**Kick-off: desktop screw fastening machine**

Small factories that assemble electronics and appliances still drive most screws by hand. They want a bench machine from our catalogue that takes loose screws, places them and tightens them. We plan 300 a year.

**Work.** The screw is M3 x 8, pan head, cross recess, with heads from 5.3 to 6 mm. Torque is 0.3 to 1.6 N m at 900 rpm. With holes 50 mm apart, a screw may take 4 s. The first customers' part is a palm-sized housing with screws on two opposite sides. The machine must turn it over within 2 s, untouched by the operator, and support it under the bit. Other customers bring fixtures drilled for M5 on a 25 mm grid.

**Motion.** Bit and work move 300 x 300 mm in plan at 800 mm/s, and 100 mm vertically at 300 mm/s. The table carries 5 kg and the head 3 kg. The bit must return to a hole within 0.1 mm.

**Place.** Everything, feeder included, stands on 1,100 x 700 mm of bench. Two people carry it in, so no unit may exceed 50 kg. Screws will be dropped on it. They must not fall into the drives, and the slots in which parts travel must not admit a 12 mm test finger.

**Supply and control.** It runs from 220 V, rated 350 W, and from shop air at 0.4 to 0.6 MPa through 8 mm hose. Our existing teaching pendant has a DE-9 plug; programs arrive by USB. Stop and earthing follow IEC 60204-1: after a stop, nothing restarts without a deliberate reset.

**Making it.** We have machining, sheet metal, welding and assembly under one roof. Suppliers in the region cast, mould, forge, extrude, harden, grind, coat and assemble circuit boards.

The designer's answer:

**What four seconds per screw asks**

An 8 mm thread of 0.5 mm pitch takes 16 turns, or 1.07 s at 900 rpm. A 50 mm move at 5 m/s² takes 0.2 s. The full 100 mm down and up takes 0.43 s each way at 3 m/s², and 50 mm of bit feed 0.17 s each way. That makes about 2.5 s.

Fetching each screw from a pick-up point 300 mm away adds a long move there and back and a second dip, which brings it to about 4.2 s. So the screws must come to the bit: they are blown through a tube while the head moves on.

**The table moves, the bridge stands**

A single column with an overhanging arm leaves the front most open. With a 35 x 80 mm hollow column and the head at the far end, 100 N of bit thrust acts 407 mm from the column. The column tilts sideways and the bit lifts by about 0.36 mm. With a column at each side the thrust acts only 212 mm in front of them, against their deep section. Even if one column took it all, the bit would lift about 0.02 mm.

A travelling bridge would have to move columns, beam and head, some 17 kg with the load, and would need driving at both sides to stay square. The table with fixture and load is about 10 kg. So the bridge is fixed, the table runs front to back (Y), and the head runs along the beam (X) and up and down (Z). The table stays above the 500 mm deep console throughout its travel. At the back it comes 23 mm out behind the columns, and its hoses further, so a fixed sheet guard closes that side and leaves no gap over 10 mm.

**Belts for the long axes, a screw for the head**

At 800 mm/s a 10 mm lead screw would turn at 4,800 rpm. A 20-tooth pulley of 3 mm pitch moves 60 mm a turn and needs 800 rpm, so a stepper motor drives it directly. About 10 kg at 5 m/s² takes 50 N, plus 10 N allowed for drag. At the pulley's 9.55 mm radius that is 0.57 N m, from a motor of 1.2 N m.

X and Y share motor, belt, idler and end stops. Each has two 15 mm rails, 52 mm apart, with two blocks on each. The thrust acts about 190 mm in front of the X rails. Its 19 N m becomes a 370 N couple across them, or 185 N a block.

On Z, the smaller 0.45 N m motor on the same pulley would pull 47 N, less than the 59 N weight of a 6 kg head and load. A 12 mm ball screw of 10 mm lead turns that torque into about 250 N at 90% efficiency. The load needs 77 N while accelerating upward. A ball screw runs back under load, so the motor has a power-off brake.

**Pushing the bit, holding the screw**

A 16 mm air cylinder feeds the driver: 201 mm² at 0.5 MPa gives 100 N. It pushes through a stiff spring, so the bit meets the recess softly. A threaded stud sets the depth. The driver is a bought brushless unit with a clutch.

Two sprung jaws under the nose hold the screw by its head over a 3.1 mm guide until the bit pushes it through. They work 2 mm above the surface, so that the screw's tip enters the hole first. Jaws and nose body are case-hardening steel, because every screw rubs on them.

**Sorting loose screws**

A grooved blade rises 80 mm through the heap. Screws that drop into its 3.3 mm groove hang by their heads and slide to a two-rail track. Blade and track slope 35 degrees, which moves dry screws up to a friction of 0.7 (tan 35°). A brush sweeps misplaced screws back, and a slide with one pocket releases one at a time. The tube's bore is 6.5 mm: a 6 mm head passes, and a screw more than 8 mm long cannot turn over.

**Turning the work over**

A second head from below would reach both sides, but doubles the driver and its feed. Turning the nest needs only two positions, so a rotary air cylinder with end stops does it in 1 s.

The bit presses 52.5 mm in front of the rotary table's face, which is 5.3 N m at 100 N. A screw 20 mm off the axis would also twist the nest with 2 N m, above the cylinder's 1.8. So two side jaws bring rests to 0.05 mm below the nest, and the rests take thrust off the rotary cylinder. Under the nest block alone they would end 9.5 mm behind the bit and leave a small lever. Their lower steps therefore run on under the front disc, to 5.5 mm in front of the bit. The disc has a flat 33 mm from the axis on both sides, so it finds its seat at one height in both positions.

**Shapes for three hundred a year**

That volume pays for extrusion dies but for few moulds. Beam, columns, side rails, Y bed and Z body are 6063 extrusions, hollow where stiffness is needed. X and Z share one slider profile and one cover strip. Extrusions aren't straight enough for guides, so both rail seats are skimmed and drilled in one clamping.

Plates that set alignment are milled from 6061. Columns, driver clamp, nose bracket and fixture each sit on a round dowel and a diamond pin. Panels are laser-cut sheet, folded where needed.

**Power, air and the stop**

Separate supplies feed the motors, the logic and the driver. The stop button opens both channels of a safety relay. That cuts the driver's controller, sets the Z brake and vents both air circuits at once. X and Y have no brakes: with their motors cut too, 10 kg at 800 mm/s would carry 3.2 J into a buffer. So the motor supply has relay contacts of its own, which open 0.3 s late. Meanwhile the motion card slows X and Y down, in 0.16 s at 5 m/s². It ends Z's pulses at once, or that motor would drive against its brake. Only the reset button restores them.

The feeder's blade rises with up to 100 N. A switch at the front of the lid therefore vents the feeder's air when the lid is lifted, and the feeder then waits for a new start.

Cables climb inside the left column, pass through the beam and reach the head by a cable chain of about 80 mm bend radius. A second chain takes four hoses and two switch leads to the fixture.

**Assembly and service**

Side rails and cross members come first, then the Y bed with its rails and drive, front panel, floor with its electronics, and rear panel. The right deck, saddle, Y cover, table and fixture follow, then bridge, Z axis, head and air box. The left deck slides in next, and the rear guard goes on last. The deck comes out forward again and bares the terminals of drives, controllers and board. The feeder is built as its own unit, with a hinged lid for filling.

**Check against the brief**

- **Volume, 300 a year:** met; no process here needs more.
- **Bench space:** met, at 938 mm wide and about 610 mm deep with the cable loops.
- **Carrying:** to be weighed; rough estimates are 39 kg for the gantry, without its hood, and 10 kg for the feeder.
- **Travel, 300 x 300 x 100 mm:** met. The field isn't centred on the table: the bit reaches 202 mm in front of its middle but only 98 mm behind.
- **Speeds with 5 and 3 kg:** to be tested. Steppers lose torque with speed, and Z turns at 1,800 rpm.
- **Return within 0.1 mm:** to be tested. One encoder count is 0.015 mm; belt stretch and play come on top.
- **Torque and driver speed:** partly met. The driver is rated for both, but not together: its 50 W give 0.53 N m at 900 rpm. Above that it slows down, and may do so only briefly, at the end of tightening. Will the buyer accept that? 1.6 N m at 900 rpm takes 151 W, from a bigger and heavier driver.
- **Screw range:** missed at its upper end. With a 6 mm head the tip stands out 2.04 mm, hardly more than the 2 mm gap, and an 8 mm screw may be 0.29 mm short (js15). Its tip then stays 0.25 mm above the hole. The nose must work less than 1.7 mm above the surface, and be tested there.
- **4 s a screw:** 2.5 s calculated; the blowing time is to be tested.
- **Turning within 2 s:** met by rating, at about 1.3 s with the jaws' strokes.
- **Support under the bit:** met in reach: the rests lie under the disc on both sides of the bit and end 5.5 mm in front of it. The bought gripper that carries the side jaws is still to be tested under the thrust.
- **M5 grid:** met, with 25 threads at 25 mm.
- **Dropped screws and finger:** met for the finger, with slots of 9 mm on Y and 6 mm on X and Z. The Y cover overhangs its bed, so a screw that falls straight lands outside; one that bounces could still enter, as a 6 mm head passes 9 mm. So brush strips inside the cover's skirts close the Y slots, at some drag; they are to be tested with bouncing screws. Heads under 6 mm pass the X and Z slots too; these face forward, but need the same test.
- **350 W:** to be tested. The supplies could give 521 W together, but the driver turns while X and Y stand.
- **Air, pendant and USB:** met for the connections; gantry and feeder each take an 8 mm hose. At 0.4 MPa the bit's thrust falls to 80 N; whether that keeps it in the recess at 1.6 N m is to be tested.
- **IEC 60204-1:** to be tested. A reset may not itself start a motion, yet the air box's valves keep their last position and could finish an interrupted stroke as the air returns. The control must therefore keep the air vented until a separate start.

Two more needs are missed. Nothing guards the open front, so the machine's risk assessment must cover it. The front needs a hood with a door that trips the safety relay; each loading then costs a reset and homing. Its shape round the head, the cable chain and the screw tube's arch has to be worked out, within the 11 kg that the gantry has left. With the air vented, the driver's slide can sink. A spring must carry its 0.9 kg, about 9 N, through the whole 50 mm stroke, at some cost in thrust; its rate and its anchors have to be worked out. Another screw size needs new jaws and feeder parts.

The model that follows has neither the hood nor the spring. They hold up its release, and so do the nose's smaller gap and the buyer's answer on the driver.

design.py (build123d, millimetres) builds the pieces and their assembly, and ends with product, the parts list, where each made piece names the folder of its shop programs. Its other words: bodies: what moves as one, the first standing still; joins: how the copies of a body hold; joints: a tree, each at 0 in the pose drawn; loops: pins that close a linkage; couples: gears, screws, belts and cables; springs: their two ends; cables: drawn only; order: each copy with the way it comes from, and how far; show: about six seconds of the product at work; yearly: how many are made in a year; spec: the ratings, loads, sizes and flows of such a product; drives: what moves each axis; tools: tool points with their payload; unit: two parts of one bought reducer or screw. Part 1 of 6:

FILE: design.py
"""Desktop screw fastening gantry with a blow feeder: console, Y table with a turning fixture, bridge, X and Z axes, driver head, air box and feeder."""

import math
from contextlib import contextmanager
from functools import cache

from build123d import *


def grid(across, along):
    return [(a, b) for a in across for b in along]


def pair(size):
    return (-size / 2, size / 2)


def row(count, pitch):
    return [(k - (count - 1) / 2) * pitch for k in range(count)]


def shifted(points, a=0, b=0):
    return [(p + a, q + b) for p, q in points]


def polar(radius, degrees):
    return (radius * math.cos(math.radians(degrees)), radius * math.sin(math.radians(degrees)))


# ---- Metric screws: pitch, clearance hole, head, counterbore
PITCH = {3: 0.5, 4: 0.7, 5: 0.8, 6: 1, 8: 1.25}
CLEARANCE = {3: 3.4, 4: 4.5, 5: 5.5, 6: 6.6, 8: 9}
CAP_HEAD = {3: 5.5, 4: 7, 5: 8.5, 6: 10}
COUNTERBORE = {3: 6.5, 4: 7.8, 5: 9.5, 6: 11}
CLINCH_HOLE = {3: 4.2, 4: 5.4}
SHEET, BEND = 1.5, 1.5  # steel sheet and its inside bend radius
LEAD_IN, PILOT_PLAY = 0.5, 0.1
HEAD_DOWEL, COLUMN_DOWEL, TABLE_DOWEL = 4, 5, 6  # ISO 2338, in H7 holes
DOWEL_LENGTHS = {HEAD_DOWEL: (12, 6), COLUMN_DOWEL: (12, 7), TABLE_DOWEL: (16, 8)}  # whole, and pressed in
DIAMOND_LAND, DIAMOND_PLAY = 1, 0.02  # the second pin of each pair is a diamond pin, which takes up an error of 0.04 to 0.06 in their distance
DIAMOND_GRIP = 0.02  # a diamond pin's shank is p6, this much over its hole
DIAMOND_COLLAR, DIAMOND_RECESS = (3, 1), (3.5, 1.1)  # over the pin's diameter, and high: the collar is shut in between the two pieces
BUFFER, BUFFER_GAP = (16, 12), 2  # polyurethane end buffers, met this far beyond the travels

X_TRAVEL, Y_TRAVEL, Z_TRAVEL = (0, 300), (-50, 250), (-40, 60)
STROKE, FEED_LEFT, LIFT = 50, 6, 80  # bit feed; what the bit has yet to go; feeder blade
FEED_TRAVEL = (-FEED_LEFT, STROKE - FEED_LEFT)
JAW_STROKE, ESCAPE_STROKE, NOSE_OPENING, LID_OPENING = 14, 10, 4, 110

# ---- Console (machine coordinates)
WIDTH, DEPTH, DECK_Z = 475, 500, 128
FOOT_D, FOOT_H, FLOOR_T, DECK_T, REAR_T = 37, 16, 2, 3, 2
HALF, BASE_Z = WIDTH / 2, FOOT_H + FLOOR_T
RAIL_FRONT, RAIL_WEB, RAIL_TOP, RAIL_LEDGE, RAIL_FLANGE, RAIL_BAND = 10, 6, 27, 39, 8, 12  # section
BAND_Z = (40, 100)
NOSE_LINE = [(0, DECK_Z), (-38, 88), (-38, 80), (-20, 56), (-20, BASE_Z)]
SLOPE = math.degrees(math.atan2(NOSE_LINE[0][1] - NOSE_LINE[1][1], -NOSE_LINE[1][0]))
ON_SLOPE = Pos(0, NOSE_LINE[1][0] / 2, (DECK_Z + NOSE_LINE[1][1]) / 2) * Rot(SLOPE, 0, 0)
ON_APRON = Pos(0, NOSE_LINE[-1][0], 36) * Rot(90, 0, 0)
BUTTONS, BUTTON_D, STOP_X, STOP_D = grid((-45, -5, 35, 80, 180), (0,)), 19, 130, 22
KEYPAD_X, KEYPAD, KEYPAD_SCREWS = -144, (106, 36), grid(pair(123), pair(32))
ROCKER_X, ROCKER = -153, (29, 21)
USB_X, USB, USB_SCREWS = 88, (16, 10), grid(pair(30), (0,))
DSUB_X, DSUB, DSUB_SCREWS = 163, (18, 10), grid(pair(25), (0,))  # DE-9
FEET = grid(pair(428), (22, 476))
CHEEK_SCREWS = grid((24,), (64, 80))
CROSS, CROSS_Y, CROSS_Z = (30, 20), (85, 340), 81
CROSS_SCREWS = grid(pair(16), (0,))
DECK_SCREWS, TAB_SCREWS = grid(pair(408), (60, 250, 440)), grid(pair(260), (17,))
FLOOR_SCREWS, APRON_SCREWS = grid(pair(412), (70, 250, 430)), grid((-110, 0, 125), (-5,))
REAR_SCREWS = grid(pair(WIDTH - RAIL_BAND), BAND_Z)
EARTH_POINT, PANEL_STUD, RAIL_EARTH, DECK_STUD = (-222, 488), (-195, -6), (460, BAND_Z[0]), (80, 470)
EARTH_BAR_AT, EARTH_BAR, EARTH_BAR_STUDS, EARTH_TERMINALS = (135, 436), (100, 10, 6), grid(pair(88), (0,)), grid(row(9, 8), (0,))
ON_REAR = Pos(0, DEPTH + REAR_T, 72) * Rot(90, 180, 0)
INLET_X, INLET, INLET_SCREWS = -150, (28, 48), grid(pair(40), (0,))  # IEC 60320 C14
FAN_X, FAN, FAN_SCREWS = 120, 60, grid(pair(50), pair(50))
REAR_STUD = (-120, -25)
REAR_SOCKETS, SOCKET_D = grid((-85, 185), (0,)), 12
SUPPLY_36_AT, SUPPLY_36, SUPPLY_36_SCREWS = (132, 308), (115, 215, 30), grid(pair(50), pair(150))
SUPPLY_24_AT, SUPPLY_24, SUPPLY_24_SCREWS = (132, 105), (97, 129, 30), grid((0,), pair(78))
CONTROL_AT, CONTROL, CONTROL_SCREWS = (-12, 265), (70, 130, 45), grid((0,), pair(90))
CARD_AT, CARD, CARD_SCREWS = (0, 142), (110, 160, 24), grid(pair(90), pair(140))
SUPPLY_THREAD, UNIT_THREAD = 3.5, 7  # a supply's board lies close over its holes: its screws enter 3
SAFETY_AT, SAFETY, SAFETY_SCREWS = (-140, 375), (90, 35, 70), grid(pair(100), (0,))
DRIVES_AT, DRIVE, DRIVE_SCREWS = grid((-175, -135, -95), (255,)), (27, 116, 69), grid((0,), pair(108))
BOARD_AT, BOARD, BOARD_SCREWS, BOARD_T, STANDOFF = (-135, 145), (100, 70), grid(pair(90), pair(60)), 1.6, 10
BOARD_PLUGS = {"safety": (-30, 27), "supply": (-14, 27), "control": (20, 27), "output": (-32, -27), "aux": (-22, -27), "driver": (-12, -27), "valves": (6, -27), "link": (28, -27)}
FLOOR_VENTS = grid(row(14, 12), (32,))

# ---- Linear guides: width, height, hole pitch; block width, length, top, underside, holes
GUIDE = {15: (15, 10, 40, 32, 42, 16, 4, grid(pair(20), pair(25))), 12: (12, 8, 25, 27, 45, 13, 3, grid(pair(20), pair(20)))}  # MGN15C, MGN12H
GUIDE_THREAD = {15: 4, 12: 3.5}

# ---- Belt drive of X and Y: x along the axis toward the motor, y across, z up from the belt channel's floor
PULLEY_X, PULLEY_TEETH, BELT_PITCH, BELT_W, BELT_T, BELT_Z = 207, 20, 3, 15, 1.3, 9.5  # HTD 3M
PULLEY_D = PULLEY_TEETH * BELT_PITCH / math.pi - 0.76
FLANGE_D, FLANGE_Z = 23, (8, 26)
WEB, CHANNEL, SHELF_Z, GUIDE_Y, LONG_RAIL, LONG_HOLES = 6, 18, 24, pair(52), 440, 11
BLOCK_TOP, BLOCK_X, HOME_X, CARRIAGE_L, SLIDER_T = SHELF_Z + GUIDE[15][5], pair(70), -148, 120, 7
TRAVEL_MID = HOME_X + X_TRAVEL[1] / 2
MOTOR, MOTOR_LONG, MOTOR_PILOT, MOTOR_SCREWS, MOTOR_SHAFT = 57, 70, 38.1, grid(pair(47.14), pair(47.14)), 8  # NEMA 23
MOTOR_SOCKETS, SOCKET_OUT = (-40, -60), 8  # windings and encoder
IDLER_SCREWS, IDLER_SLIDE, IDLER_BOSS, IDLER_GAP, IDLER_BEARING = grid((-17.5, 21), (0,)), (-1.5, 6), 8.5, 7, (6, 13, 5)  # 686
IDLER_SEAT, IDLER_BORE = IDLER_BEARING[1] - 0.015, 11  # N7
CLAMP_L, CLAMP_FIN, CLAMP_SCREWS, PINCH_SCREWS = 22, 14, grid(pair(15), (2,)), grid(pair(7), (28,))
SENSOR_X, SENSOR_EAR, SENSOR_SOCKET, SENSOR_LEAD = -171, 9, (5, -9.5, 3), (-140, 0)
END_STOP, END_STOP_FOOT, END_STOP_SCREWS = (11, 70, 26), 11, grid((5.5,), pair(50))
END_STOP_X = (X_TRAVEL[1] + CARRIAGE_L) / 2 + BUFFER_GAP + BUFFER[1]  # from the travel's middle to the face that carries the buffer

# ---- Y axis, in its belt drive's coordinates
BED_L, BED_W, BED_TOP, BED_MID = 484, 100, 39, 252
AT_Y = Pos(0, BED_MID, CROSS_Z + CROSS[1] / 2 + WEB) * Rot(0, 0, 90)
BED_SCREWS = grid([y - BED_MID for y in CROSS_Y], pair(46))
COVER_W, COVER_Z, END_T = 120, (48, 61), 3
BRUSH_STRIP, BRUSH_STRIP_AT = (BED_L, 5, 5), grid(pair(97), (52.5,))  # inside the cover's skirts
BED_END_SCREWS, COVER_END_SCREWS = grid(pair(93), (35.5,)), grid(pair(110), (56,))
SADDLE, RISER, RISER_Y = (CARRIAGE_L, 150, SLIDER_T), (CARRIAGE_L, 9, 17), pair(141)
SADDLE_X = HOME_X - Y_TRAVEL[0]
RISER_X = row(3, 44)
TABLE, TABLE_Y, TABLE_Z = (188, 146, 10), 148, 171
TABLE_GRID, TABLE_DOWELS = grid(row(5, 25), row(5, 25)), grid(pair(75), (-12.5,))
TABLE_SCREWS = grid(RISER_Y, [BED_MID + SADDLE_X - TABLE_Y + x for x in RISER_X])
TABLE_EDGE_SCREWS = grid((41, 63), (-5,))

# ---- Bridge
COLUMN, COLUMN_WALL, COLUMN_Y, BEAM_TOP, CAP_T = (35, 80), (6, 7), 368, 484, 2
COLUMN_SCREWS, COLUMN_DOWELS, COLUMN_PORT, COLUMN_PORT_D = grid((18, 62), BAND_Z), grid((40,), BAND_Z), (40, 70), 30
BUSH_PLAY = 0.5  # the port's bush is pressed into the side rail, and stands clear in the column
CAP_SCREWS = grid((0,), pair(COLUMN[1] - COLUMN_WALL[1]))
BEAM_H, BEAM_FLANGE, BEAM_FRONT = 100, 7, 52
BEAM_Z, BEAM_BACK = BEAM_TOP - BEAM_H / 2, BEAM_FRONT - COLUMN[1]
AT_X = Pos(0, COLUMN_Y + BEAM_FRONT, BEAM_Z) * Rot(90, 0, 0)
BEAM_END_SCREWS = grid(pair(84), (18, -12))
BEAM_PORT, BEAM_PORT_SIZE = (-200, -14), ((30, 16), 6)
STRIP_W, STRIP_T, SLOT_W, SLOT_RUNOUT = 74, 3, 6, 17  # front covers of X and Z, and the slots beside them
STRIP_SCREWS = grid(pair(524), pair(46))
HOOD_X, HOOD_H, HOOD_SCREWS = (134, 242), 54, grid((123, 255), pair(40))
WING, LUG_Y, LUG_Z, LUG_SCREW = (38, 42), 56, (16, 28), 48
X_WINGS, X_LUG_SCREWS = pair(42), pair(30)
GUARD_D, GUARD_Z, GUARD_FLANGE, GUARD_SCREWS = 64, (118, 376), (26, 340), grid(pair(500), (160, 320))  # flange: width, and top under the ring sensor's bracket
RING_Z, RING_Y, RING_SENSOR, RING_SCREWS, RING_BRACKET_SCREWS = 380, 92, (30, 62, 14), grid(pair(16), (-40,)), grid(pair(14), (-22,))  # behind the right column

# ---- Cable chains, 15 x 20 inside
LINK, LINK_H, LINK_W, LINK_INSIDE, LINK_TURN = 25, 19, 30, (20, 15), (-5, 45)
LINK_SCREWS = grid((LINK / 2,), pair(10))
X_CHAIN = dict(at=Pos(113, 415, BEAM_TOP + LINK_H / 2), lying=10, lifting=0, bend=10, upper=5, way=1)
Y_CHAIN = dict(at=Pos(132, 130, DECK_Z + LINK_H / 2) * Rot(0, 0, -90), lying=7, lifting=5, bend=5, upper=1, way=-1)
CHAIN_SHEET = 3
DECK_PORT, HOSE_PORT_D = (132, 484), 22
GROMMET_HOSES, GROMMET_LEADS = [(-5.5, 3), (-2.5, -3), (2.5, 3), (5.5, -3)], [(-1.5, 7.5), (1.5, -7.5)]

# ---- Z axis: from the middle of the body's back, at its lower end
HEAD_X, Z_BACK, Z_BOTTOM = HOME_X, 352, 358
Z_BODY, Z_WALL, Z_WEB, Z_CHANNEL, Z_SHELF, Z_CAP_T = (94, 74, 300), 4, 8, 45, -49, 6
Z_GUIDE_X, Z_RAIL, Z_RAIL_HOLES, Z_RAIL_MID = pair(58), 290, 11, 150
Z_END_SCREWS, Z_COVER_SCREWS = grid(pair(54), (-44, -5)), pair(44)
SCREW_Y, SCREW_D, SCREW_LEAD, SCREW_L, JOURNAL, THRUST_BEARING = -30, 12, 10, 159, 8, (8, 22, 7)  # 708
NUT_Z, NUT_D, NUT_FLANGE, NUT_BLOCK, NUT_SCREWS = 59, 24, 10, (30, 51, 32), [polar(16, a) for a in (60, 120, 240, 300)]
NUT_BLOCK_SCREWS, NUT_FLOAT = grid(pair(16), (17, 27)), 0.5
SUPPORT_Z, SUPPORT, SUPPORT_CAP_SCREWS, SUPPORT_BACK_SCREWS = 156, (44, 43, 18), grid(pair(28), pair(24)), grid(pair(17), (9,))
BEARING_PROUD = 0.4  # the bearings stand out of their block, so that the cap clamps their outer rings
MOTOR_PLATE_Z, MOTOR_PLATE_T, MOTOR_PLATE_SCREWS = 205, 10, grid(pair(16), (5,))
Z_MOTOR, Z_MOTOR_LONG, Z_MOTOR_PILOT, Z_MOTOR_SCREWS = 42, 82, 22, grid(pair(31), pair(31))  # NEMA 17
Z_MOTOR_THREAD, Z_MOTOR_SOCKETS, Z_BUFFER = 4.5, (-20, -45, -70), (0, -65)  # windings, brake and encoder
COUPLING_Z, COUPLING_SCREWS, JOURNAL_L, SCREW_END = 183, (5, 20), 22.5, 33
SLIDE_Z, Z_SLIDER, Z_WINGS, Z_BLOCKS, Z_LUG_SCREWS = 504, (-92, 80), pair(66), (-64, 51), pair(44)
Z_SENSOR, Z_PORT, FLAG_SCREW = (-64, 247), ((0, 260), (26, 68), 6), (50, -22)
BRACKET_SCREWS = grid(pair(58), (215, 285))

# ---- Head: heights from the slide plate's datum, the nose from its tip
BIT_Y, TIP_Z = 196, 250
SLIDE_PLATE, SLIDE_PLATE_Z, SLIDE_HOLES = (120, 10), (-42, 58), grid(pair(2 * LUG_SCREW), (-22, 0, 22, 44))
HEAD_PLATE, HEAD_BOTTOM, HEAD_NECK, HEAD_SCREWS = (88, 12), -144, 60, grid(pair(40), (-26, 36))
HEAD_ROWS, HEAD_ROW_SCREWS, HEAD_SEAM = grid(pair(74), [-99 + z for z in row(8, 10)]), grid(pair(74), (-124,)), -129
FEED_RAIL, FEED_HOLES, FEED_RAIL_Z, FEED_BLOCKS = 170, 7, -27, (66, 113)
DRIVER_SLIDE, DRIVER_SLIDE_Z = (44, 9, 130), 374
SEAT, SEAT_PLAY, CLAMP_DOWELS, NOSE_DOWELS = 1, 0.2, grid(pair(26), (15,)), grid(pair(28), (50,))  # grooves and dowels put the bit on the nose's axis
CLAMP_H, CLAMP_FRONT, CLAMP_SLIT, DRIVER_NOSE_D, DRIVER_CLAMP_SCREWS, DRIVER_PINCH = 20, -25, 2.2, 28, grid(pair(30), (5,)), (-19.5, 10)
CYLINDER_AT, CYLINDER_NOSE, CYLINDER_BODY, CYLINDER_PORTS, ROD_OUT = (37, 15), 16, 49, (6, 44), 38  # ISO 6432, 16 bore; lengths without the stroke
MOUNT_T, MOUNT_SCREWS, TUBE_GUIDE = 11, grid((29, 40), (61,)), (51, 42)
PUSH_X, PUSH_Z, PUSH_SCREWS = (24, 50), (81, 95), grid((29, 45), (88,))
CUSHION, CUSHION_COIL, PUSH_D, PUSH_HEAD, PUSH_SHANK, PUSH_BORE = 16, (12, 1.8), 13, 14, 46, 6.2
BRACKET_Z, BRACKET_T, NOSE_BRACKET_SCREWS, STOP_STUD = 90, 10, grid(pair(56), (50,)), (-14, 27)
NOSE_T, NOSE_BOTTOM, NOSE_SHANK, NOSE_SHANK_H, NOSE_BORE, INLET_Z, INLET_ANGLE, INLET_MOUTH = 11, 30, 10, 9.5, 6.5, 32, 25, 38  # for M3 x 8 pan head screws
NOSE_FLAT, NOSE_BORE_Z, BUSH, BUSH_Z, INLET_BOSS = 4.5, 50, (4, 5.5, 10), 54, (3.5, 17)  # flat, bore and bush
NOSE_GAP, FUNNEL_ANGLE, SHANK_GUIDE = 2, 36, (1.55, 1.5)  # a held screw's tip stands out further than the gap, so it is in its hole before the jaws open
FUNNEL_Z = SHANK_GUIDE[1] + (NOSE_BORE / 2 - SHANK_GUIDE[0]) / math.tan(math.radians(FUNNEL_ANGLE / 2))
JAW_W, JAW_PIVOT, JAW_PIN, JAW_SPRING_Z, JAW_TAIL, JAW_GAP = 14, (9, 51), 2.5, 60, 65, 1
JAW_MOUTH, JAW_SHOULDER = 8, NOSE_BOTTOM - 0.5  # a coned mouth takes the screw from the body's bore
THROAT_Z = JAW_SHOULDER - (JAW_MOUTH - NOSE_BORE) / 2 / math.tan(math.radians(FUNNEL_ANGLE / 2))
JAW_LINE = [(SHANK_GUIDE[0], 0), (2.6, 0), (5.5, 5), (5.5, 17), (7.5, 18.5), (13.5, 38), (13.5, JAW_TAIL),
            (JAW_MOUTH / 2, JAW_TAIL), (JAW_MOUTH / 2, JAW_SHOULDER), (NOSE_BORE / 2, THROAT_Z), (NOSE_BORE / 2, FUNNEL_Z), SHANK_GUIDE]
JAW_WINDOW, JAW_COIL = ((0, JAW_PIVOT[1]), (6.3, 11), 1.6), (3.8, 0.6)
TUBE, TUBE_BEND, TUBE_PORT = (10, 6.5), 150, 13  # polyurethane screw tube, its least radius and its bushes
STUB_D, STUB_SEAT, STUB_SOCKET, STUB_L, OUTLET_BORE = 8, 10, (13, TUBE[0] - 0.25, 16), 34, 6.2
DRIVER_SPAN = (3, 176)  # its housing, in even rows of left, right and half depth
DRIVER_ROWS = [(-17, 17, 17)] * 4 + [(-17.5, 17, 17), (-18, 17.5, 17.5), (-18.5, 18, 18), (-19.5, 18.5, 18.5), (-20.5, 19.5, 19), (-21.5, 21, 20), (-22.5, 21.5, 20.5), (-22.5, 22, 20.5), (-22, 21, 20), (-21, 19.5, 19), (-17, 13, 14)]
BUNDLE, BUNDLE_LANES = (13.4, 10), {"cord": (3.6, 0), "upper hose": (-2.4, -2.8), "lower hose": (-2.2, 2.9), "reed lead": (-5.4, 0.1)}  # what the ties over the head hold
BUNDLE_AT, BUNDLE_LEAN, TIES = (-209, 372, 673), (12, -12), (0, 34)

# ---- Fixture: from the middle of the table's top
FIXTURE, FIXTURE_Y, FIXTURE_SCREWS = (120, 120, 12), -3, grid(pair(100), (-50, 25))
STAND, STAND_Y, STAND_SCREWS = (116, 12, 104), 45, grid(row(3, 40), (6,))
ROTARY, ROTARY_Z, ROTARY_TABLE, ROTARY_SCREWS, ROTARY_PORTS = (117, 37, 65), 83, (60, 16), grid(pair(76), (0,)), grid((-18,), pair(28))
GRIPPER, GRIPPER_Y, GRIPPER_SCREWS, GRIPPER_RODS, JAW_X = (60, 54, 30), -30, grid(pair(40), (0,)), [(-17, 20), (17, 8)], 49
SIDE_JAW, FINGER, FINGER_SCREWS, REST_W, REST_SCREWS = (10, 60, 81), (6, 46, 26), grid(pair(14), (8,)), 42, grid(pair(28), (37,))
TABLE_HOLES, ARBOR_PILOT = [polar(21.5, 45 * k) for k in range(8)], (28, 4)  # the face of a size-20 rotary table: M6 on a 43 circle, 28 H9 bore
NEST_BLOCK, NEST_T, ARBOR_D, NEST_SCREWS = (58, 45, 46), 15, 21, TABLE_HOLES[1::2]
FINGER_Z, REST_PLAY, NEST_SEAT, NEST_WASHER = 1, 0.05, 10.5, (12, 6.4, 1.6)
REST_TOP = ROTARY_Z - NEST_BLOCK[2] / 2 - FIXTURE[2] - FINGER_Z - REST_PLAY
DISC_SEAT, REST_LONG = 33, 72  # the disc's flats, from its axis; the rests' lower steps run on under them
REST_LOW = REST_TOP + NEST_BLOCK[2] / 2 - DISC_SEAT
REST_LINE = [(0, 30), (0, REST_TOP), (-12, REST_TOP), (-12, REST_LOW), (-28, REST_LOW), (-28, 30)]
SLOT_SWITCH, TABLE_SWITCHES, GRIPPER_SWITCHES = (22, 4, 3), grid(pair(44), (-18,)), grid(pair(28), (25,))
NEST_LINE = [(-14, DISC_SEAT, 1), (14, DISC_SEAT, 1), (16, 26, 2.5), (31, 13, 14), (34, 1, 14), (33, -11, 6), (26, -18, 6), (16, -19, 2.5), (14, -DISC_SEAT, 1), (-14, -DISC_SEAT, 1), (-26, -12, 22), (-29, 1, 18), (-28, 13, 10), (-22, 21, 6), (-15, 23, 2.5)]

# ---- Air box: from its front lower corner at the column
AIR_BOX, AIR_Z = (78, 76, 209), 275  # depth
GAUGE_Z, GAUGE_D, PLUG_Z, KNOB_Z, KNOB_D = 155, 40, 104, 56, 30
UNIONS_X, UNION_Y, UNION = (-56, -17), 32, {4: (12, 14), 8: (16, 17)}  # by hose: thread and flats
AIR_SCREWS, AIR_PORT, AIR_LID_SCREWS = grid((60,), (24, 188)), (58, 52), grid((-56, -22), (11, 198))
VALVES_AT, VALVE_SCREWS, STATIONS = (49, 128), grid((0,), pair(84)), row(4, 10.5)

# ---- Feeder: from the middle of its front, at the case's underside
FEEDER_AT, FEEDER, FEEDER_R, FEEDER_FOOT = (433, 107), (308, 260, 227), 22, 10  # depth
PANEL_WINDOW, PANEL_Z, PANEL_T, PANEL_LAP = (186, 127), 121, 3, 12
DISPLAY_AT, DISPLAY = (18, -14), (54, 47)
LID_GAP, LID_H, LID_R, LID_WINDOW, LID_WINDOW_Y, PANE_T = 2, 46, 36, 190, (3, 130), 2
HINGE_X, HINGE_SCREWS = pair(190), grid(pair(22), (13,))
FEEDER_FEET = grid(pair(164), (25, 235))
LID_BUFFERS = pair(240)
LID_SWITCH, LID_SWITCH_AT, LID_SWITCH_SCREWS = (13, 36, 26), (38, 213), grid(pair(22), (0,))  # at the lid's front, far from its hinges
FEEDER_PORTS = {"socket": (-105, 62), "air": (-105, 175), "regulator": (-105, 110), "tube": (-8, 15)}
FEEDER_HOLES = {"socket": SOCKET_D + 0.3, "air": UNION[8][0] + 0.3, "regulator": KNOB_D + 0.5, "tube": TUBE_PORT}
FEEDER_PLUGS = {"lid": (-33, 27), "link": (-8, 27), "valves": (16, 27), "reed": (-33, -27), "brush": (-21, -27), "display": (-8, -27), "track": (27, -27)}
MECHANISM_AT, SPINE_T, RIM_Z = (-30, 150, 190), 10, 60
FEEDER_BASE, FEEDER_BASE_AT, FEEDER_BASE_SCREWS = (140, 100, 8), (-72, 178), grid(pair(124), (-18, 20))
SPINE_SCREWS, FEEDER_VALVES_AT, FEEDER_BOARD_AT = grid((-46, -20, 36), (-37,)), (0, 25), (140, 165)
BLADE, BLADE_GROOVE, BLADE_PLAY = (66, 9.3, 96), (3.3, 11), 0.2
POST, POST_BOTTOM, GUIDE_T, GUIDE_SCREW_Z = 18, -135, 6, (-125, -97)
POST_X = (-BLADE_PLAY - POST / 2, BLADE[0] + BLADE_PLAY + POST / 2)
HOPPER_X, HOPPER_SLOPE, HOPPER_T, HOPPER_TAB, HOPPER_SCREW_Z, BAFFLE = (-40, BLADE[0]), 40, 1, 18, (10, 45), (40, -5)
LIFT_AT, LIFT_Z, LIFT_LINK, LIFT_LINK_Z, LIFT_MOUNT = (BLADE[0] / 2, 27), -52, (18, 37, 14), -169, 100
LIFT_LINK_SCREWS, LIFT_MOUNT_SCREWS = grid(pair(9), (0,)), grid([x - LIFT_AT[0] for x in POST_X], (-MOUNT_T / 2,))
TRACK_SLOPE, STEP_DOWN, HEAD_ROOM, TRACK_GAP, TRACK_T, TRACK, TRACK_SCREWS = 35, 0.5, 3, 3.5, 3, (100, 22), grid((-85, -30), (-16,))
TRACK_W, RISE = 2 * TRACK_T + TRACK_GAP, math.tan(math.radians(TRACK_SLOPE))
BRUSH_D, BRUSH_SCREWS, COVER_MOUTH, COVER_H, COVER_SCREW, TRACK_SENSOR_AT = 28, grid(pair(17), (0,)), -31, 15, (-92, 9), (-78, 9)
TRACK_SENSOR_ENDS, TRACK_EYE_Z = (-12, 8), 1.2  # the sensor's case, from its screw; its eye, over the rails
BRUSH_AT = (COVER_MOUTH + 1 + BRUSH_D / 2, HEAD_ROOM + BRUSH_D / 2)
ESCAPE, ESCAPE_Y, ESCAPE_Z, SHUTTLE, SHUTTLE_X, SHUTTLE_PLAY, POCKET = 26, (-34, 26), (-34, HEAD_ROOM + 0.2), (12, 28, 12), -10, 0.2, 2.9
ESCAPE_SCREWS, ESCAPE_CAP_SCREWS, ESCAPE_CAP_T = grid((SPINE_T / 2,), (-28, -18)), [(-21, -28), (-21, 20)], 6


# ======== Features. A face is named by its outward normal; points on it give the other two coordinates, in the order x, y, z.
WAYS = {"+X": (1, 0, 0), "-X": (-1, 0, 0), "+Y": (0, 1, 0), "-Y": (0, -1, 0), "+Z": (0, 0, 1), "-Z": (0, 0, -1)}
CUT, KEEP = Mode.SUBTRACT, Mode.INTERSECT
MIDDLE = [(0, 0)]
STANDING, HANGING = (Align.CENTER, Align.CENTER, Align.MIN), (Align.CENTER, Align.CENTER, Align.MAX)


def spots(face, level, points):
    """Places on a face, each with z pointing out of it."""
    k = "XYZ".index(face[1])
    return [Plane((*p[:k], level, *p[k:]), x_dir=(0, 1, 0) if k == 0 else (1, 0, 0), z_dir=WAYS[face]).location for p in points]


def block(x, y, z, mode=Mode.ADD):
    with Locations([(sum(x) / 2, sum(y) / 2, sum(z) / 2)]):
        Box(abs(x[1] - x[0]), abs(y[1] - y[0]), abs(z[1] - z[0]), mode=mode)


def bosses(face, level, points, d, height):
    with Locations(*spots(face, level, points)):
        Cylinder(d / 2, height, align=STANDING)


def holes(face, level, points, d, depth, lead_in=0):
    with Locations(*spots(face, level, points)):
        Cylinder(d / 2, depth, align=HANGING, mode=CUT)
        if lead_in:
            Cone(d / 2, d / 2 + lead_in, lead_in, align=HANGING, mode=CUT)


def pin_seats(face, level, points, d, depth):
    """For a pressed dowel and a diamond pin, whose collar is sunk."""
    over, sunk = DIAMOND_RECESS
    holes(face, level, points[:1], d, depth, LEAD_IN)
    holes(face, level, points[1:], d + over, sunk)
    holes(face, level + (sunk if face[0] == "-" else -sunk), points[1:], d, depth - sunk, LEAD_IN)


def clear(face, level, points, m, depth):
    holes(face, level, points, CLEARANCE[m], depth)


def counterbored(face, level, points, m, depth, sunk=None):
    clear(face, level, points, m, depth)
    holes(face, level, points, COUNTERBORE[m], sunk or m + 0.3)


def countersunk(face, level, points, m, depth):
    """For ISO 10642 heads."""
    holes(face, level, points, CLEARANCE[m], depth, lead_in=(2.24 * m - CLEARANCE[m]) / 2)


def tapped(face, level, points, m, depth, through=False):
    holes(face, level, points, m, depth)
    if not through:
        holes(face, level, points, round(m - PITCH[m], 1), depth + 3 * PITCH[m])


def outline(points, radius=0):
    """A polygon; a third number at a corner, or radius, rounds it."""
    corners, ends, edges = [Vector(*p[:2]) for p in points], [], []
    for k, corner in enumerate(corners):
        r = points[k][2] if len(points[k]) > 2 else radius
        back, on = (corners[k - 1] - corner).normalized(), (corners[(k + 1) % len(corners)] - corner).normalized()
        half = math.acos(max(-1, min(1, back.dot(on)))) / 2
        reach = r / math.tan(half)
        ends.append((corner + back * reach, r and corner + (back + on).normalized() * (r / math.sin(half) - r), corner + on * reach))
    for (start, middle, end), following in zip(ends, ends[1:] + ends[:1]):
        if middle:
            edges.append(Edge.make_three_point_arc(start, middle, end))
        if (following[0] - end).length > 1e-6:
            edges.append(Edge.make_line(end, following[0]))
    return Face(Wire(edges))


def frame(a, b, radius=0):
    return outline([(a[0], b[0]), (a[1], b[0]), (a[1], b[1]), (a[0], b[1])], radius)


def window(centre, size, radius=0):
    return frame([centre[0] + s for s in pair(size[0])], [centre[1] + s for s in pair(size[1])], radius)


def both_sides(half):
    """A symmetric section from its right half."""
    return half + [(-p[0], *p[1:]) for p in half[::-1]]


def folded(line, t=SHEET, radius=BEND):
    """The section of a folded sheet that lies to the left of the line; a third number at a corner is its inside radius."""
    corners, near, far = [Vector(*p[:2]) for p in line], [], []
    ways = [(b - a).normalized() for a, b in zip(corners, corners[1:])]
    for point, corner, a, b in zip(line, corners, ways[:1] + ways, ways + ways[-1:]):
        other = corner + Vector(-a.Y - b.Y, a.X + b.X) * (t / (1 + a.dot(b)))
        turn, r = a.cross(b).Z, point[2] if len(point) > 2 else radius
        near.append((corner.X, corner.Y, 0 if abs(turn) < 1e-9 else r + t * (turn > 0)))
        far.append((other.X, other.Y, 0 if abs(turn) < 1e-9 else r + t * (turn < 0)))
    return outline(near + far[::-1])


def prism(axis, span, sections, mode=Mode.ADD, at=Location()):
    """Extrudes one or more sections along an axis."""
    plane = {"X": Plane.YZ.offset(span[0]), "Y": Plane.XZ.offset(-span[0]), "Z": Plane.XY.offset(span[0])}[axis]
    way = Plane(at).from_local_coords(Vector(WAYS["+" + axis])) - at.position
    extrude([at * (plane * s) for s in (sections if isinstance(sections, list) else [sections])], amount=span[1] - span[0], dir=way, mode=mode)


def turned(line, mode=Mode.ADD):
    """Revolves an outline of (radius, z) about z."""
    revolve(Plane.XZ * outline(line), Axis.Z, mode=mode)


def hexagon(flats, turn=0):
    return outline([polar(flats / math.sqrt(3), turn + 60 * k) for k in range(6)])


def ring(outside, inside, height):
    with BuildPart() as p:
        bosses("+Z", 0, MIDDLE, outside, height)
        holes("+Z", height, MIDDLE, inside, height)
    return p.part


def flipped(points, side):
    return [(side * p[0], *p[1:]) for p in points]


def chain_pins(chain, travel=0):
    """Each pin of a cable chain, from its fixed end, as a place whose x runs along the next link."""
    place, out = chain["at"] * Pos(-LINK * (chain["lying"] + chain["lifting"] + 1), 0, 0), []
    for turn in [0] * (chain["lying"] + 1) + chain_turns(chain, travel) + [0]:
        place = place * Rot(0, -turn, 0)
        out.append(place)
        place = place * Pos(LINK, 0, 0)
    return out


def chain_turns(chain, travel):
    """The bend at each moving pin: it rolls on by half of the travel."""
    first = chain["lifting"] + chain["way"] * travel / 2 / LINK
    return [180 / chain["bend"] * max(0, min(1, k + 1 - first, first + chain["bend"] - k)) for k in range(chain["lifting"] + chain["bend"] + chain["upper"])]


def chain_screws(pin, origin):
    """Where an end link's screws stand, seen from above, measured from a piece's origin."""
    return [(round(p.X - origin[0], 3), round(p.Y - origin[1], 3)) for p in ((pin * Pos(*s)).position for s in LINK_SCREWS)]


X_PINS, Y_PINS = chain_pins(X_CHAIN), chain_pins(Y_CHAIN)


# ======== Console
def rail_section(side):
    top, ledge, out = DECK_Z - BASE_Z, DECK_Z - BASE_Z - DECK_T, []
    for z in BAND_Z:
        out += [(RAIL_WEB, z - BASE_Z - 7, 1), (RAIL_BAND, z - BASE_Z - 7, 1), (RAIL_BAND, z - BASE_Z + 7, 1), (RAIL_WEB, z - BASE_Z + 7, 1)]
    line = [(0, top, 1), (0, 0), (RAIL_LEDGE, 0), (RAIL_LEDGE, RAIL_FLANGE, 1), (RAIL_WEB, RAIL_FLANGE, 2), *out, (RAIL_WEB, ledge - 6, 2), (RAIL_LEDGE, ledge - 6, 1), (RAIL_LEDGE, ledge), (RAIL_TOP, ledge), (RAIL_TOP, top)]
    return outline(flipped(line, -side))


def side_rail(side):
    """Origin: the outer face's lower edge, at the deck's front edge."""
    face, top = "+X" if side > 0 else "-X", DECK_Z - BASE_Z
    own = lambda points: [(x - side * HALF, y) for x, y in points if x * side > 0]
    with BuildPart() as p:
        prism("Y", (RAIL_FRONT, DEPTH), rail_section(side))
        tapped(face, 0, shifted(COLUMN_SCREWS, COLUMN_Y, -BASE_Z), 6, RAIL_BAND, through=True)
        pin_seats(face, 0, shifted(COLUMN_DOWELS, COLUMN_Y, -BASE_Z), COLUMN_DOWEL, RAIL_BAND)
        countersunk(face, 0, [s for y in CROSS_Y for s in shifted(CROSS_SCREWS, y, CROSS_Z - BASE_Z)], 5, RAIL_WEB)
        countersunk(face, 0, shifted(CHEEK_SCREWS, 0, -BASE_Z), 4, RAIL_WEB)
        tapped("-Z", 0, own(FEET), 8, RAIL_FLANGE, through=True)
        tapped("-Z", 0, own(FLOOR_SCREWS), 4, RAIL_FLANGE, through=True)
        tapped("+Z", top - DECK_T, own(DECK_SCREWS), 3, 6, through=True)
        tapped("+Y", DEPTH, shifted(own(REAR_SCREWS), 0, -BASE_Z), 4, 10)
        if side < 0:
            holes(face, 0, shifted([COLUMN_PORT], COLUMN_Y, -BASE_Z), COLUMN_PORT_D, RAIL_WEB)
            tapped("+Z", top, own([EARTH_POINT]), 4, 9, through=True)
        tapped("-X" if side > 0 else "+X", -side * RAIL_BAND, shifted([RAIL_EARTH], 0, -BASE_Z), 4, 7)
    return p.part


def make_left_side_rail():
    return side_rail(-1)


def make_right_side_rail():
    return side_rail(1)


def make_cross_member():
    length = WIDTH - 2 * RAIL_WEB
    with BuildPart() as p:
        Box(length, *CROSS)
        tapped("+X", length / 2, CROSS_SCREWS, 5, 12)
        tapped("-X", -length / 2, CROSS_SCREWS, 5, 12)
        clear("+Z", CROSS[1] / 2, [(y, 0) for _, y in BED_SCREWS[:2]], 5, CROSS[1])
    return p.part


def deck(side):
    """In two halves: the left one slides out forward and bares the terminals of drives, controllers and board; the right one carries the Y chain."""
    outer, inner, tongue, seam = HALF - RAIL_TOP - 0.5, BED_W / 2 + 0.5, BED_MID - BED_L / 2 - 0.5, -BED_W / 2 - 2.2
    right = [(seam, 0), (outer, 0), (outer, DEPTH - 0.5), (inner, DEPTH - 0.5), (inner, tongue), (seam, tongue)]
    with BuildPart() as p:
        prism("Z", (-DECK_T, 0), outline(right) if side > 0 else frame((-outer, seam - 0.3), (0, DEPTH - 0.5)))
        countersunk("+Z", 0, [s for s in DECK_SCREWS + TAB_SCREWS if s[0] * side > 0], 3, DECK_T)
        holes("+Z", 0, flipped([DECK_STUD], side), 4, DECK_T)
        if side > 0:
            tapped("+Z", 0, chain_screws(Y_PINS[0], (0, 0)), 3, DECK_T, through=True)
            holes("+Z", 0, [DECK_PORT], HOSE_PORT_D, DECK_T)
    return p.part


def make_left_deck():
    return deck(-1)


def make_right_deck():
    return deck(1)


# Place, turn, screw size and screws; the two controllers lie with their terminals to the left, clear of the Y bed
FLOOR_UNITS = {"Motor supply": (SUPPLY_36_AT, 0, 4, SUPPLY_36_SCREWS), "Logic supply": (SUPPLY_24_AT, 0, 3, SUPPLY_24_SCREWS),
               "Driver controller": (CONTROL_AT, 90, 4, CONTROL_SCREWS), "Motion card": (CARD_AT, 90, 4, CARD_SCREWS)}
AT_UNITS = {piece: Pos(*at, BASE_Z) * Rot(0, 0, turn) for piece, (at, turn, _, _) in FLOOR_UNITS.items()}
DRIVE_NUTS = [s for at in DRIVES_AT for s in shifted(DRIVE_SCREWS, *at)]
SAFETY_NUTS, FLOOR_STUDS = shifted(SAFETY_SCREWS, *SAFETY_AT), shifted(EARTH_BAR_STUDS, *EARTH_BAR_AT)


def make_floor():
    with BuildPart() as p:
        prism("Z", (0, FLOOR_T), outline(both_sides([(HALF - 7, NOSE_LINE[-1][0] + 3), (HALF - 7, RAIL_FRONT), (HALF, RAIL_FRONT), (HALF, DEPTH)])))
        clear("+Z", FLOOR_T, FEET, 8, FLOOR_T)
        clear("+Z", FLOOR_T, FLOOR_SCREWS + APRON_SCREWS, 4, FLOOR_T)
        for at, turn, m, points in FLOOR_UNITS.values():
            with Locations(Pos(*at, 0) * Rot(0, 0, turn)):
                clear("+Z", FLOOR_T, points, m, FLOOR_T)
        holes("+Z", FLOOR_T, FLOOR_STUDS, 4, FLOOR_T)
        holes("+Z", FLOOR_T, DRIVE_NUTS + SAFETY_NUTS, CLINCH_HOLE[4], FLOOR_T)
        holes("+Z", FLOOR_T, shifted(BOARD_SCREWS, *BOARD_AT), CLINCH_HOLE[3], FLOOR_T)
        prism("Z", (0, FLOOR_T), [window(at, (4, 36), 2) for at in FLOOR_VENTS], CUT)
    return p.part


def make_front_panel():
    under = DECK_Z - DECK_T
    corner = -DECK_T / math.tan(math.radians(SLOPE))
    with BuildPart() as p:
        prism("X", pair(WIDTH - 2 * RAIL_WEB - 0.6), folded([(24, under), (corner, under), (*NOSE_LINE[1], 3), (*NOSE_LINE[2], 3), NOSE_LINE[3], NOSE_LINE[4], (4, BASE_Z)]))
        tabs = [x + s for x, _ in TAB_SCREWS for s in pair(50)]
        for span in zip([-HALF, *tabs[1::2]], [*tabs[::2], HALF]):
            block(span, (RAIL_FRONT - 0.5, 30), (under - 5, DECK_Z), CUT)
        holes("+Z", under, TAB_SCREWS, CLINCH_HOLE[3], SHEET)
        holes("-Z", BASE_Z, APRON_SCREWS, CLINCH_HOLE[4], SHEET)
        holes("-Z", BASE_Z, [PANEL_STUD], 4, SHEET)
        with Locations(ON_SLOPE):
            holes("+Z", 0, BUTTONS, BUTTON_D + 0.3, SHEET)
            holes("+Z", 0, [(STOP_X, 0)], STOP_D + 0.3, SHEET)
            clear("+Z", 0, shifted(KEYPAD_SCREWS, KEYPAD_X), 3, SHEET)
        prism("Z", (-SHEET, 0), window((KEYPAD_X, 0), KEYPAD, 3), CUT, ON_SLOPE)
        with Locations(ON_APRON):
            clear("+Z", 0, shifted(USB_SCREWS, USB_X) + shifted(DSUB_SCREWS, DSUB_X), 3, SHEET)
        prism("Z", (-SHEET, 0), [window((ROCKER_X, 0), ROCKER), window((USB_X, 0), USB, 1), window((DSUB_X, 0), DSUB, 2)], CUT, ON_APRON)
    return p.part


def cheek(side):
    """Closes the console's nose; its tongue lies inside the side rail."""
    with BuildPart() as p:
        prism("X", sorted((0, -side * RAIL_WEB)), outline([(RAIL_FRONT, FOOT_H), (RAIL_FRONT, DECK_Z), NOSE_LINE[0], (*NOSE_LINE[1], 4), (*NOSE_LINE[2], 4), (*NOSE_LINE[3], 6), (NOSE_LINE[4][0], FOOT_H, 2)]))
        prism("X", sorted((-side * RAIL_WEB, -side * 2 * RAIL_WEB)), frame((-10, 32), (56, 88), 3))
        tapped("+X" if side > 0 else "-X", -side * RAIL_WEB, CHEEK_SCREWS, 4, RAIL_WEB, through=True)
    return p.part


def make_left_cheek():
    return cheek(-1)


def make_right_cheek():
    return cheek(1)


def make_rear_panel():
    mid = ON_REAR.position.Z
    with BuildPart() as p:
        prism("Z", (-REAR_T, 0), frame(pair(WIDTH), (FOOT_H - mid, DECK_Z - mid), 2))
        clear("+Z", 0, shifted(REAR_SCREWS, 0, -mid) + shifted(FAN_SCREWS, FAN_X), 4, REAR_T)
        clear("+Z", 0, shifted(INLET_SCREWS, INLET_X), 3, REAR_T)
        holes("+Z", 0, [REAR_STUD], 4, REAR_T)
        holes("+Z", 0, REAR_SOCKETS, SOCKET_D + 0.3, REAR_T)
        slots = [window((FAN_X, z), (2 * round(math.sqrt(27**2 - z * z)) - 4, 4), 2) for z in row(7, 7)]
        prism("Z", (-REAR_T, 0), [window((INLET_X, 0), INLET, 2), *slots], CUT)
    return p.part


# ======== Belt drives of X and Y
def drive_seats():
    """What the beam and the bed have in common: the holes for rails, motor, idler, sensor and end stops."""
    tapped("+Z", SHELF_Z, shifted(grid(row(LONG_HOLES, GUIDE[15][2]), GUIDE_Y), TRAVEL_MID), 3, 8)
    tapped("+Z", SHELF_Z, [s for side in (1, -1) for s in shifted(flipped(shifted(END_STOP_SCREWS, END_STOP_X), side), TRAVEL_MID)], 5, 11)
    holes("-Z", -WEB, [(PULLEY_X, 0)], FLANGE_D + 2, WEB)
    holes("-Z", -WEB, [(PULLEY_X, 0)], MOTOR_PILOT + PILOT_PLAY, 2, LEAD_IN)
    tapped("-Z", -WEB, shifted(MOTOR_SCREWS, PULLEY_X), 4, 9)
    tapped("+Z", 0, shifted(IDLER_SCREWS, -PULLEY_X), 4, WEB, through=True)
    tapped("+Z", 0, [(SENSOR_X + SENSOR_EAR, 0)], 3, WEB, through=True)
    holes("+Z", 0, [SENSOR_LEAD], 10, WEB)


def make_idler_plate():
    """Slides on its two slots: inward until the belt passes over the flanges, outward to tension it."""
    slots = shifted(IDLER_SCREWS, -sum(IDLER_SLIDE) / 2)
    length = IDLER_SLIDE[1] - IDLER_SLIDE[0] + CLEARANCE[4]
    with BuildPart() as p:
        prism("Z", (0, 6), frame((-28.5, 27), pair(24), 3))
        bosses("+Z", 6, MIDDLE, 8.2, IDLER_BOSS - 6)
        tapped("+Z", IDLER_BOSS, MIDDLE, 6, IDLER_BOSS, through=True)
        prism("Z", (0, 6), [window(at, (length, CLEARANCE[4]), CLEARANCE[4] / 2) for at in slots], CUT)
    return p.part


def make_end_stop():
    """Bridges the belt channel; its buffer meets the middle of the carriage's end."""
    t, w, h = END_STOP
    with BuildPart() as p:
        prism("X", (0, t), outline(both_sides([(w / 2, 0), (w / 2, END_STOP_FOOT, 1), (14, END_STOP_FOOT, 6), (14, h, 2)])))
        clear("+Z", END_STOP_FOOT, END_STOP_SCREWS, 5, END_STOP_FOOT)
        tapped("-X", 0, [(0, BLOCK_TOP + SLIDER_T / 2 - SHELF_Z)], 4, t, through=True)
    return p.part


def make_idler_spacer():
    return ring(8, 6.2, IDLER_GAP)


def make_belt_clamp():
    """Its grooves take the belt's teeth; its fin is the home sensor's flag."""
    back = PULLEY_D / 2 + BELT_T
    with BuildPart() as p:
        prism("X", pair(CLAMP_L), outline([(-4, 8), (PULLEY_D / 2, 8), (PULLEY_D / 2, 25), (back, 25), (back, BLOCK_TOP), (-4, BLOCK_TOP)]))
        prism("Y", pair(2), outline([(-CLAMP_L / 2 - CLAMP_FIN, 8), (0, 8), (0, 22), (-CLAMP_L / 2, 22), (-CLAMP_L / 2, 16, 3.5), (-CLAMP_L / 2 - CLAMP_FIN, 16)]))
        prism("Y", (PULLEY_D / 2 - 1.2, PULLEY_D / 2), [frame((x - 1.05, x + 1.05), (5, 24.9), 1.05) for x in row(7, BELT_PITCH)], CUT)
        tapped("+Z", BLOCK_TOP, CLAMP_SCREWS, 4, 9)
        tapped("+Y", back, PINCH_SCREWS, 3, 8)
    return p.part


def make_clamp_plate():
    with BuildPart() as p:
        prism("Y", (0, 3), frame(pair(CLAMP_L), (9, 34), 1))
        clear("+Y", 3, PINCH_SCREWS, 3, 3)
    return p.part


# ======== Y axis
def bed_section():
    edge, ledge = BED_W / 2, DECK_Z - DECK_T - AT_Y.position.Z
    half = [(edge, -WEB, 1), (edge, ledge - 4, 1), (edge + 8, ledge - 4, 1), (edge + 8, ledge), (edge, ledge), (edge, BED_TOP), (edge - 7, BED_TOP), (edge - 7, SHELF_Z), (CHANNEL, SHELF_Z), (CHANNEL, 0, 1)]
    return outline(both_sides(half)).make_holes([frame(sorted((side * 31, side * (edge - 4))), (-1, SHELF_Z - 6), 2).outer_wire() for side in (1, -1)])


def make_y_bed():
    with BuildPart() as p:
        prism("X", pair(BED_L), bed_section())
        drive_seats()
        tapped("-Z", -WEB, BED_SCREWS, 5, 12)
        tapped("+X", BED_L / 2, BED_END_SCREWS, 3, 8)
        tapped("-X", -BED_L / 2, BED_END_SCREWS, 3, 8)
    return p.part


def cover_section():
    """Its skirts leave a gap for the saddle that a finger can't pass."""
    edge, (low, top) = COVER_W / 2, COVER_Z
    return outline(both_sides([(edge, top, 1.5), (edge, low), (edge - 9, low, 1), (edge - 9, top - 2.5, 2)]))


def make_y_cover():
    with BuildPart() as p:
        prism("X", pair(BED_L), cover_section())
        tapped("+X", BED_L / 2, COVER_END_SCREWS, 3, 8)
        tapped("-X", -BED_L / 2, COVER_END_SCREWS, 3, 8)
    return p.part


def make_y_end_plate():
    deck = DECK_Z - AT_Y.position.Z + 0.2
    with BuildPart() as p:
        prism("X", (0, END_T), outline(both_sides([(COVER_W / 2, COVER_Z[1], 1.5), (COVER_W / 2, COVER_Z[0] - 3, 1.5), (BED_W / 2 + 2, COVER_Z[0] - 5, 1.5), (BED_W / 2 + 2, deck)])))
        clear("+X", END_T, BED_END_SCREWS + COVER_END_SCREWS, 3, END_T)
    return p.part


def block_screws(size, blocks):
    return [s for at in blocks for s in shifted(GUIDE[size][7], *at)]


CARRIAGE_SCREWS = block_screws(15, grid(BLOCK_X, GUIDE_Y))


def make_saddle():
    with BuildPart() as p:
        Box(*SADDLE, align=STANDING)
        clear("+Z", SADDLE[2], CARRIAGE_SCREWS, 3, SADDLE[2])
        counterbored("+Z", SADDLE[2], CLAMP_SCREWS, 4, SADDLE[2], sunk=4)
        tapped("+Z", SADDLE[2], grid(RISER_X, RISER_Y), 4, SADDLE[2], through=True)
    return p.part


def make_riser():
    with BuildPart() as p:
        Box(*RISER, align=STANDING)
        clear("+Z", RISER[2], grid(RISER_X, (0,)), 4, RISER[2])
    return p.part

def make_table():
    with BuildPart() as p:
        prism("Z", (-TABLE[2], 0), window((0, 0), TABLE, 2))
        tapped("+Z", 0, TABLE_GRID, 5, TABLE[2], through=True)
        pin_seats("+Z", 0, TABLE_DOWELS, TABLE_DOWEL, TABLE[2])
        counterbored("+Z", 0, TABLE_SCREWS, 4, TABLE[2], sunk=4)
        tapped("+X", TABLE[0] / 2, TABLE_EDGE_SCREWS, 4, 10)
    return p.part


# ======== Bridge
def column_section():
    inside = [size - 2 * wall for size, wall in zip(COLUMN, COLUMN_WALL)]
    return window((0, COLUMN[1] / 2), COLUMN, 0.5).make_holes([window((0, COLUMN[1] / 2), inside, 3).outer_wire()])


COLUMN_X, COLUMN_TOP = HALF + COLUMN[0] / 2, BEAM_TOP - CAP_T
BEAM_BOLTS = [(BEAM_FRONT - z, y + BEAM_Z) for y, z in BEAM_END_SCREWS]
COLUMN_SLOTS = [BEAM_Z + z for z in pair(STRIP_W + SLOT_W)]
COLUMN_WINDOW = ((65, BEAM_Z), (10, 56), 4)
AIR_BOX_BOLTS = AIR_SCREWS + shifted(VALVE_SCREWS, *VALVES_AT)


def column(side):
    """Origin: the middle of its front, on the bench. The screws bear on the inner wall and are reached through the outer one."""
    outer, inner, x, wall = *(("+X", "-X") if side > 0 else ("-X", "+X")), side * COLUMN[0] / 2, COLUMN_WALL[0]
    with BuildPart() as p:
        prism("Z", (FOOT_H, COLUMN_TOP), column_section())
        clear(inner, -x, COLUMN_SCREWS, 6, wall)
        holes(outer, x, COLUMN_SCREWS, COUNTERBORE[6], wall)
        holes(inner, -x, COLUMN_DOWELS, COLUMN_DOWEL, wall, LEAD_IN)
        clear(inner, -x, BEAM_BOLTS, 5, wall)
        holes(outer, x, BEAM_BOLTS, COUNTERBORE[5], wall)
        prism("Y", (0, COLUMN_WALL[1] - 1), [window((-x, z), (2 * SLOT_RUNOUT, SLOT_W), 2.5) for z in COLUMN_SLOTS], CUT)
        tapped("-Y", 0, [(a - side * COLUMN_X, BEAM_Z + b) for a, b in STRIP_SCREWS if a * side > 0], 3, COLUMN_WALL[1], through=True)
        tapped("+Z", COLUMN_TOP, shifted(CAP_SCREWS, side * 7, COLUMN[1] / 2), 3, 7)
        tapped("+Y", COLUMN[1], [(a - side * COLUMN_X, z) for a, z in GUARD_SCREWS if a * side > 0], 4, COLUMN_WALL[1], through=True)
        if side < 0:
            holes(inner, -x, [COLUMN_PORT], COLUMN_PORT_D + BUSH_PLAY, wall)
            prism("X", (-x - wall, -x), window(*COLUMN_WINDOW), CUT)
            tapped(outer, x, shifted(AIR_BOX_BOLTS, 0, AIR_Z), 4, wall, through=True)
            holes(outer, x, shifted([AIR_PORT], 0, AIR_Z), HOSE_PORT_D, wall)
        else:
            tapped("+Y", COLUMN[1], [(a - COLUMN_X, AT_X.position.Z + b) for a, b in HOOD_SCREWS if a > HALF], 3, COLUMN_WALL[1], through=True)
            tapped("+Y", COLUMN[1], shifted(RING_BRACKET_SCREWS, 0, RING_Z), 4, COLUMN_WALL[1], through=True)
    return p.part


def make_left_column():
    return column(-1)


def make_right_column():
    return column(1)


def make_column_cap():
    with BuildPart() as p:
        prism("Z", (0, CAP_T), window((0, 0), COLUMN, 0.5))
        clear("+Z", CAP_T, shifted(CAP_SCREWS, 7), 3, CAP_T)
    return p.part


def beam_section():
    edge, inner = BEAM_H / 2, BEAM_H / 2 - BEAM_FLANGE
    half = [(edge, BEAM_BACK, 1), (edge, BEAM_FRONT - 1.5), (edge - 3, BEAM_FRONT - 1.5), (edge - 3, BEAM_FRONT), (inner, BEAM_FRONT), (inner, SHELF_Z, 1), (CHANNEL, SHELF_Z), (CHANNEL, 0, 1)]
    duct = outline(both_sides([(inner, BEAM_BACK + 4), (inner, -18), (inner - 7, -18), (inner - 7, -WEB)]), 1)
    cores = [frame(sorted((side * 31, side * inner)), (-2, 12), 2) for side in (1, -1)]
    return outline(both_sides(half)).make_holes([void.outer_wire() for void in (duct, *cores)])


MOTOR_WINDOW = ((PULLEY_X, 0), (2 * (PULLEY_X - HOOD_X[0] - 4), MOTOR + 2), 4)


def make_beam():
    top = BEAM_H / 2
    with BuildPart() as p:
        prism("X", pair(WIDTH), beam_section())
        prism("Z", (BEAM_BACK, BEAM_BACK + 5), window(*MOTOR_WINDOW), CUT)
        drive_seats()
        tapped("+X", HALF, BEAM_END_SCREWS, 5, 12)
        tapped("-X", -HALF, BEAM_END_SCREWS, 5, 12)
        prism("Y", (top - 14, top), window(BEAM_PORT, *BEAM_PORT_SIZE), CUT)
        tapped("+Y", top, [(x, -y) for x, y in chain_screws(X_PINS[0], (0, AT_X.position.Y))], 3, BEAM_FLANGE + 2, through=True)
        tapped("-Z", BEAM_BACK, [s for s in HOOD_SCREWS if s[0] < HALF], 3, 4, through=True)
    return p.part


def strip_section():
    return outline(both_sides([(STRIP_W / 2, 0), (STRIP_W / 2, 1.5), (STRIP_W / 2 - 7, STRIP_T)]))


def make_beam_cover():
    with BuildPart() as p:
        prism("X", pair(WIDTH + 2 * COLUMN[0]), strip_section())
        countersunk("+Z", STRIP_T, STRIP_SCREWS, 3, STRIP_T)
    return p.part


def make_motor_hood():
    with BuildPart() as p:
        prism("Y", pair(70), folded([(HOOD_X[0] - 20, -SHEET), (HOOD_X[0], -SHEET), (HOOD_X[0], -HOOD_H), (HOOD_X[1], -HOOD_H), (HOOD_X[1], -SHEET), (HOOD_X[1] + 22, -SHEET)]))
        clear("+Z", 0, HOOD_SCREWS, 3, SHEET)
        prism("Z", (-HOOD_H, -HOOD_H + SHEET), [window((PULLEY_X, y), (40, 4), 2) for y in row(6, 9)], CUT)
    return p.part


def make_rear_guard():
    """Closes the back, where the table runs out under the beam. Origin: the columns' rear faces, on the bench."""
    side, (low, top), (wide, high) = HALF - SHEET, GUARD_Z, GUARD_FLANGE
    with BuildPart() as p:
        prism("Z", (DECK_Z + 1, top - BEND - 0.5), folded([(-side - wide, 0), (-side, 0), (-side, GUARD_D), (side, GUARD_D), (side, 0), (side + wide, 0)]))
        prism("X", pair(2 * side - 8), folded([(1, top), (GUARD_D, top), (GUARD_D, low)]))
        for way in (1, -1):
            block((way * (side - 2), way * (side + wide + 1)), (-1, 4), (high, top), CUT)
        clear("+Y", SHEET, GUARD_SCREWS, 4, SHEET)
    return p.part


def make_sensor_bracket():
    """Holds the ring sensor, and with it the screw tube, far enough behind the bridge for the tube's arch."""
    t = CHAIN_SHEET
    with BuildPart() as p:
        prism("X", pair(RING_SENSOR[0]), folded([(RING_Y - 30, 0), (0, 0), (0, -32)], t, t))
        clear("+Y", t, RING_BRACKET_SCREWS, 4, t)
        holes("+Z", 0, shifted(RING_SCREWS, 0, RING_Y), CLINCH_HOLE[4], t)
    return p.part


def slider_section():
    """Reaches round a front cover; the same profile serves X and Z."""
    return outline(both_sides([(WING[1], 0), (WING[1], LUG_Z[0], 1), (LUG_Y, LUG_Z[0], 1), (LUG_Y, LUG_Z[1]), (WING[0], LUG_Z[1]), (WING[0], SLIDER_T, 1)]))


def wings_only(length, wings):
    """The wings stand only where the next piece is bolted on."""
    for span in zip(length, wings):
        block(span, pair(2 * LUG_Y), (SLIDER_T, LUG_Z[1]), CUT)


def make_x_slider():
    with BuildPart() as p:
        prism("X", pair(CARRIAGE_L), slider_section())
        wings_only(pair(CARRIAGE_L), X_WINGS)
        clear("+Z", SLIDER_T, CARRIAGE_SCREWS, 3, SLIDER_T)
        counterbored("+Z", SLIDER_T, CLAMP_SCREWS, 4, SLIDER_T, sunk=4)
        tapped("+Z", LUG_Z[1], grid(X_LUG_SCREWS, pair(2 * LUG_SCREW)), 5, LUG_Z[1] - LUG_Z[0], through=True)
    return p.part


# ======== Z axis
Z_MOUNT_SCREWS = grid(X_LUG_SCREWS, [BEAM_Z - Z_BOTTOM + z for z in pair(2 * LUG_SCREW)])
Z_RAIL_SCREWS = grid(Z_GUIDE_X, [Z_RAIL_MID + z for z in row(Z_RAIL_HOLES, GUIDE[12][2])])
Z_BACK_SCREWS = shifted(SUPPORT_BACK_SCREWS, 0, SUPPORT_Z) + shifted(MOTOR_PLATE_SCREWS, 0, MOTOR_PLATE_Z)
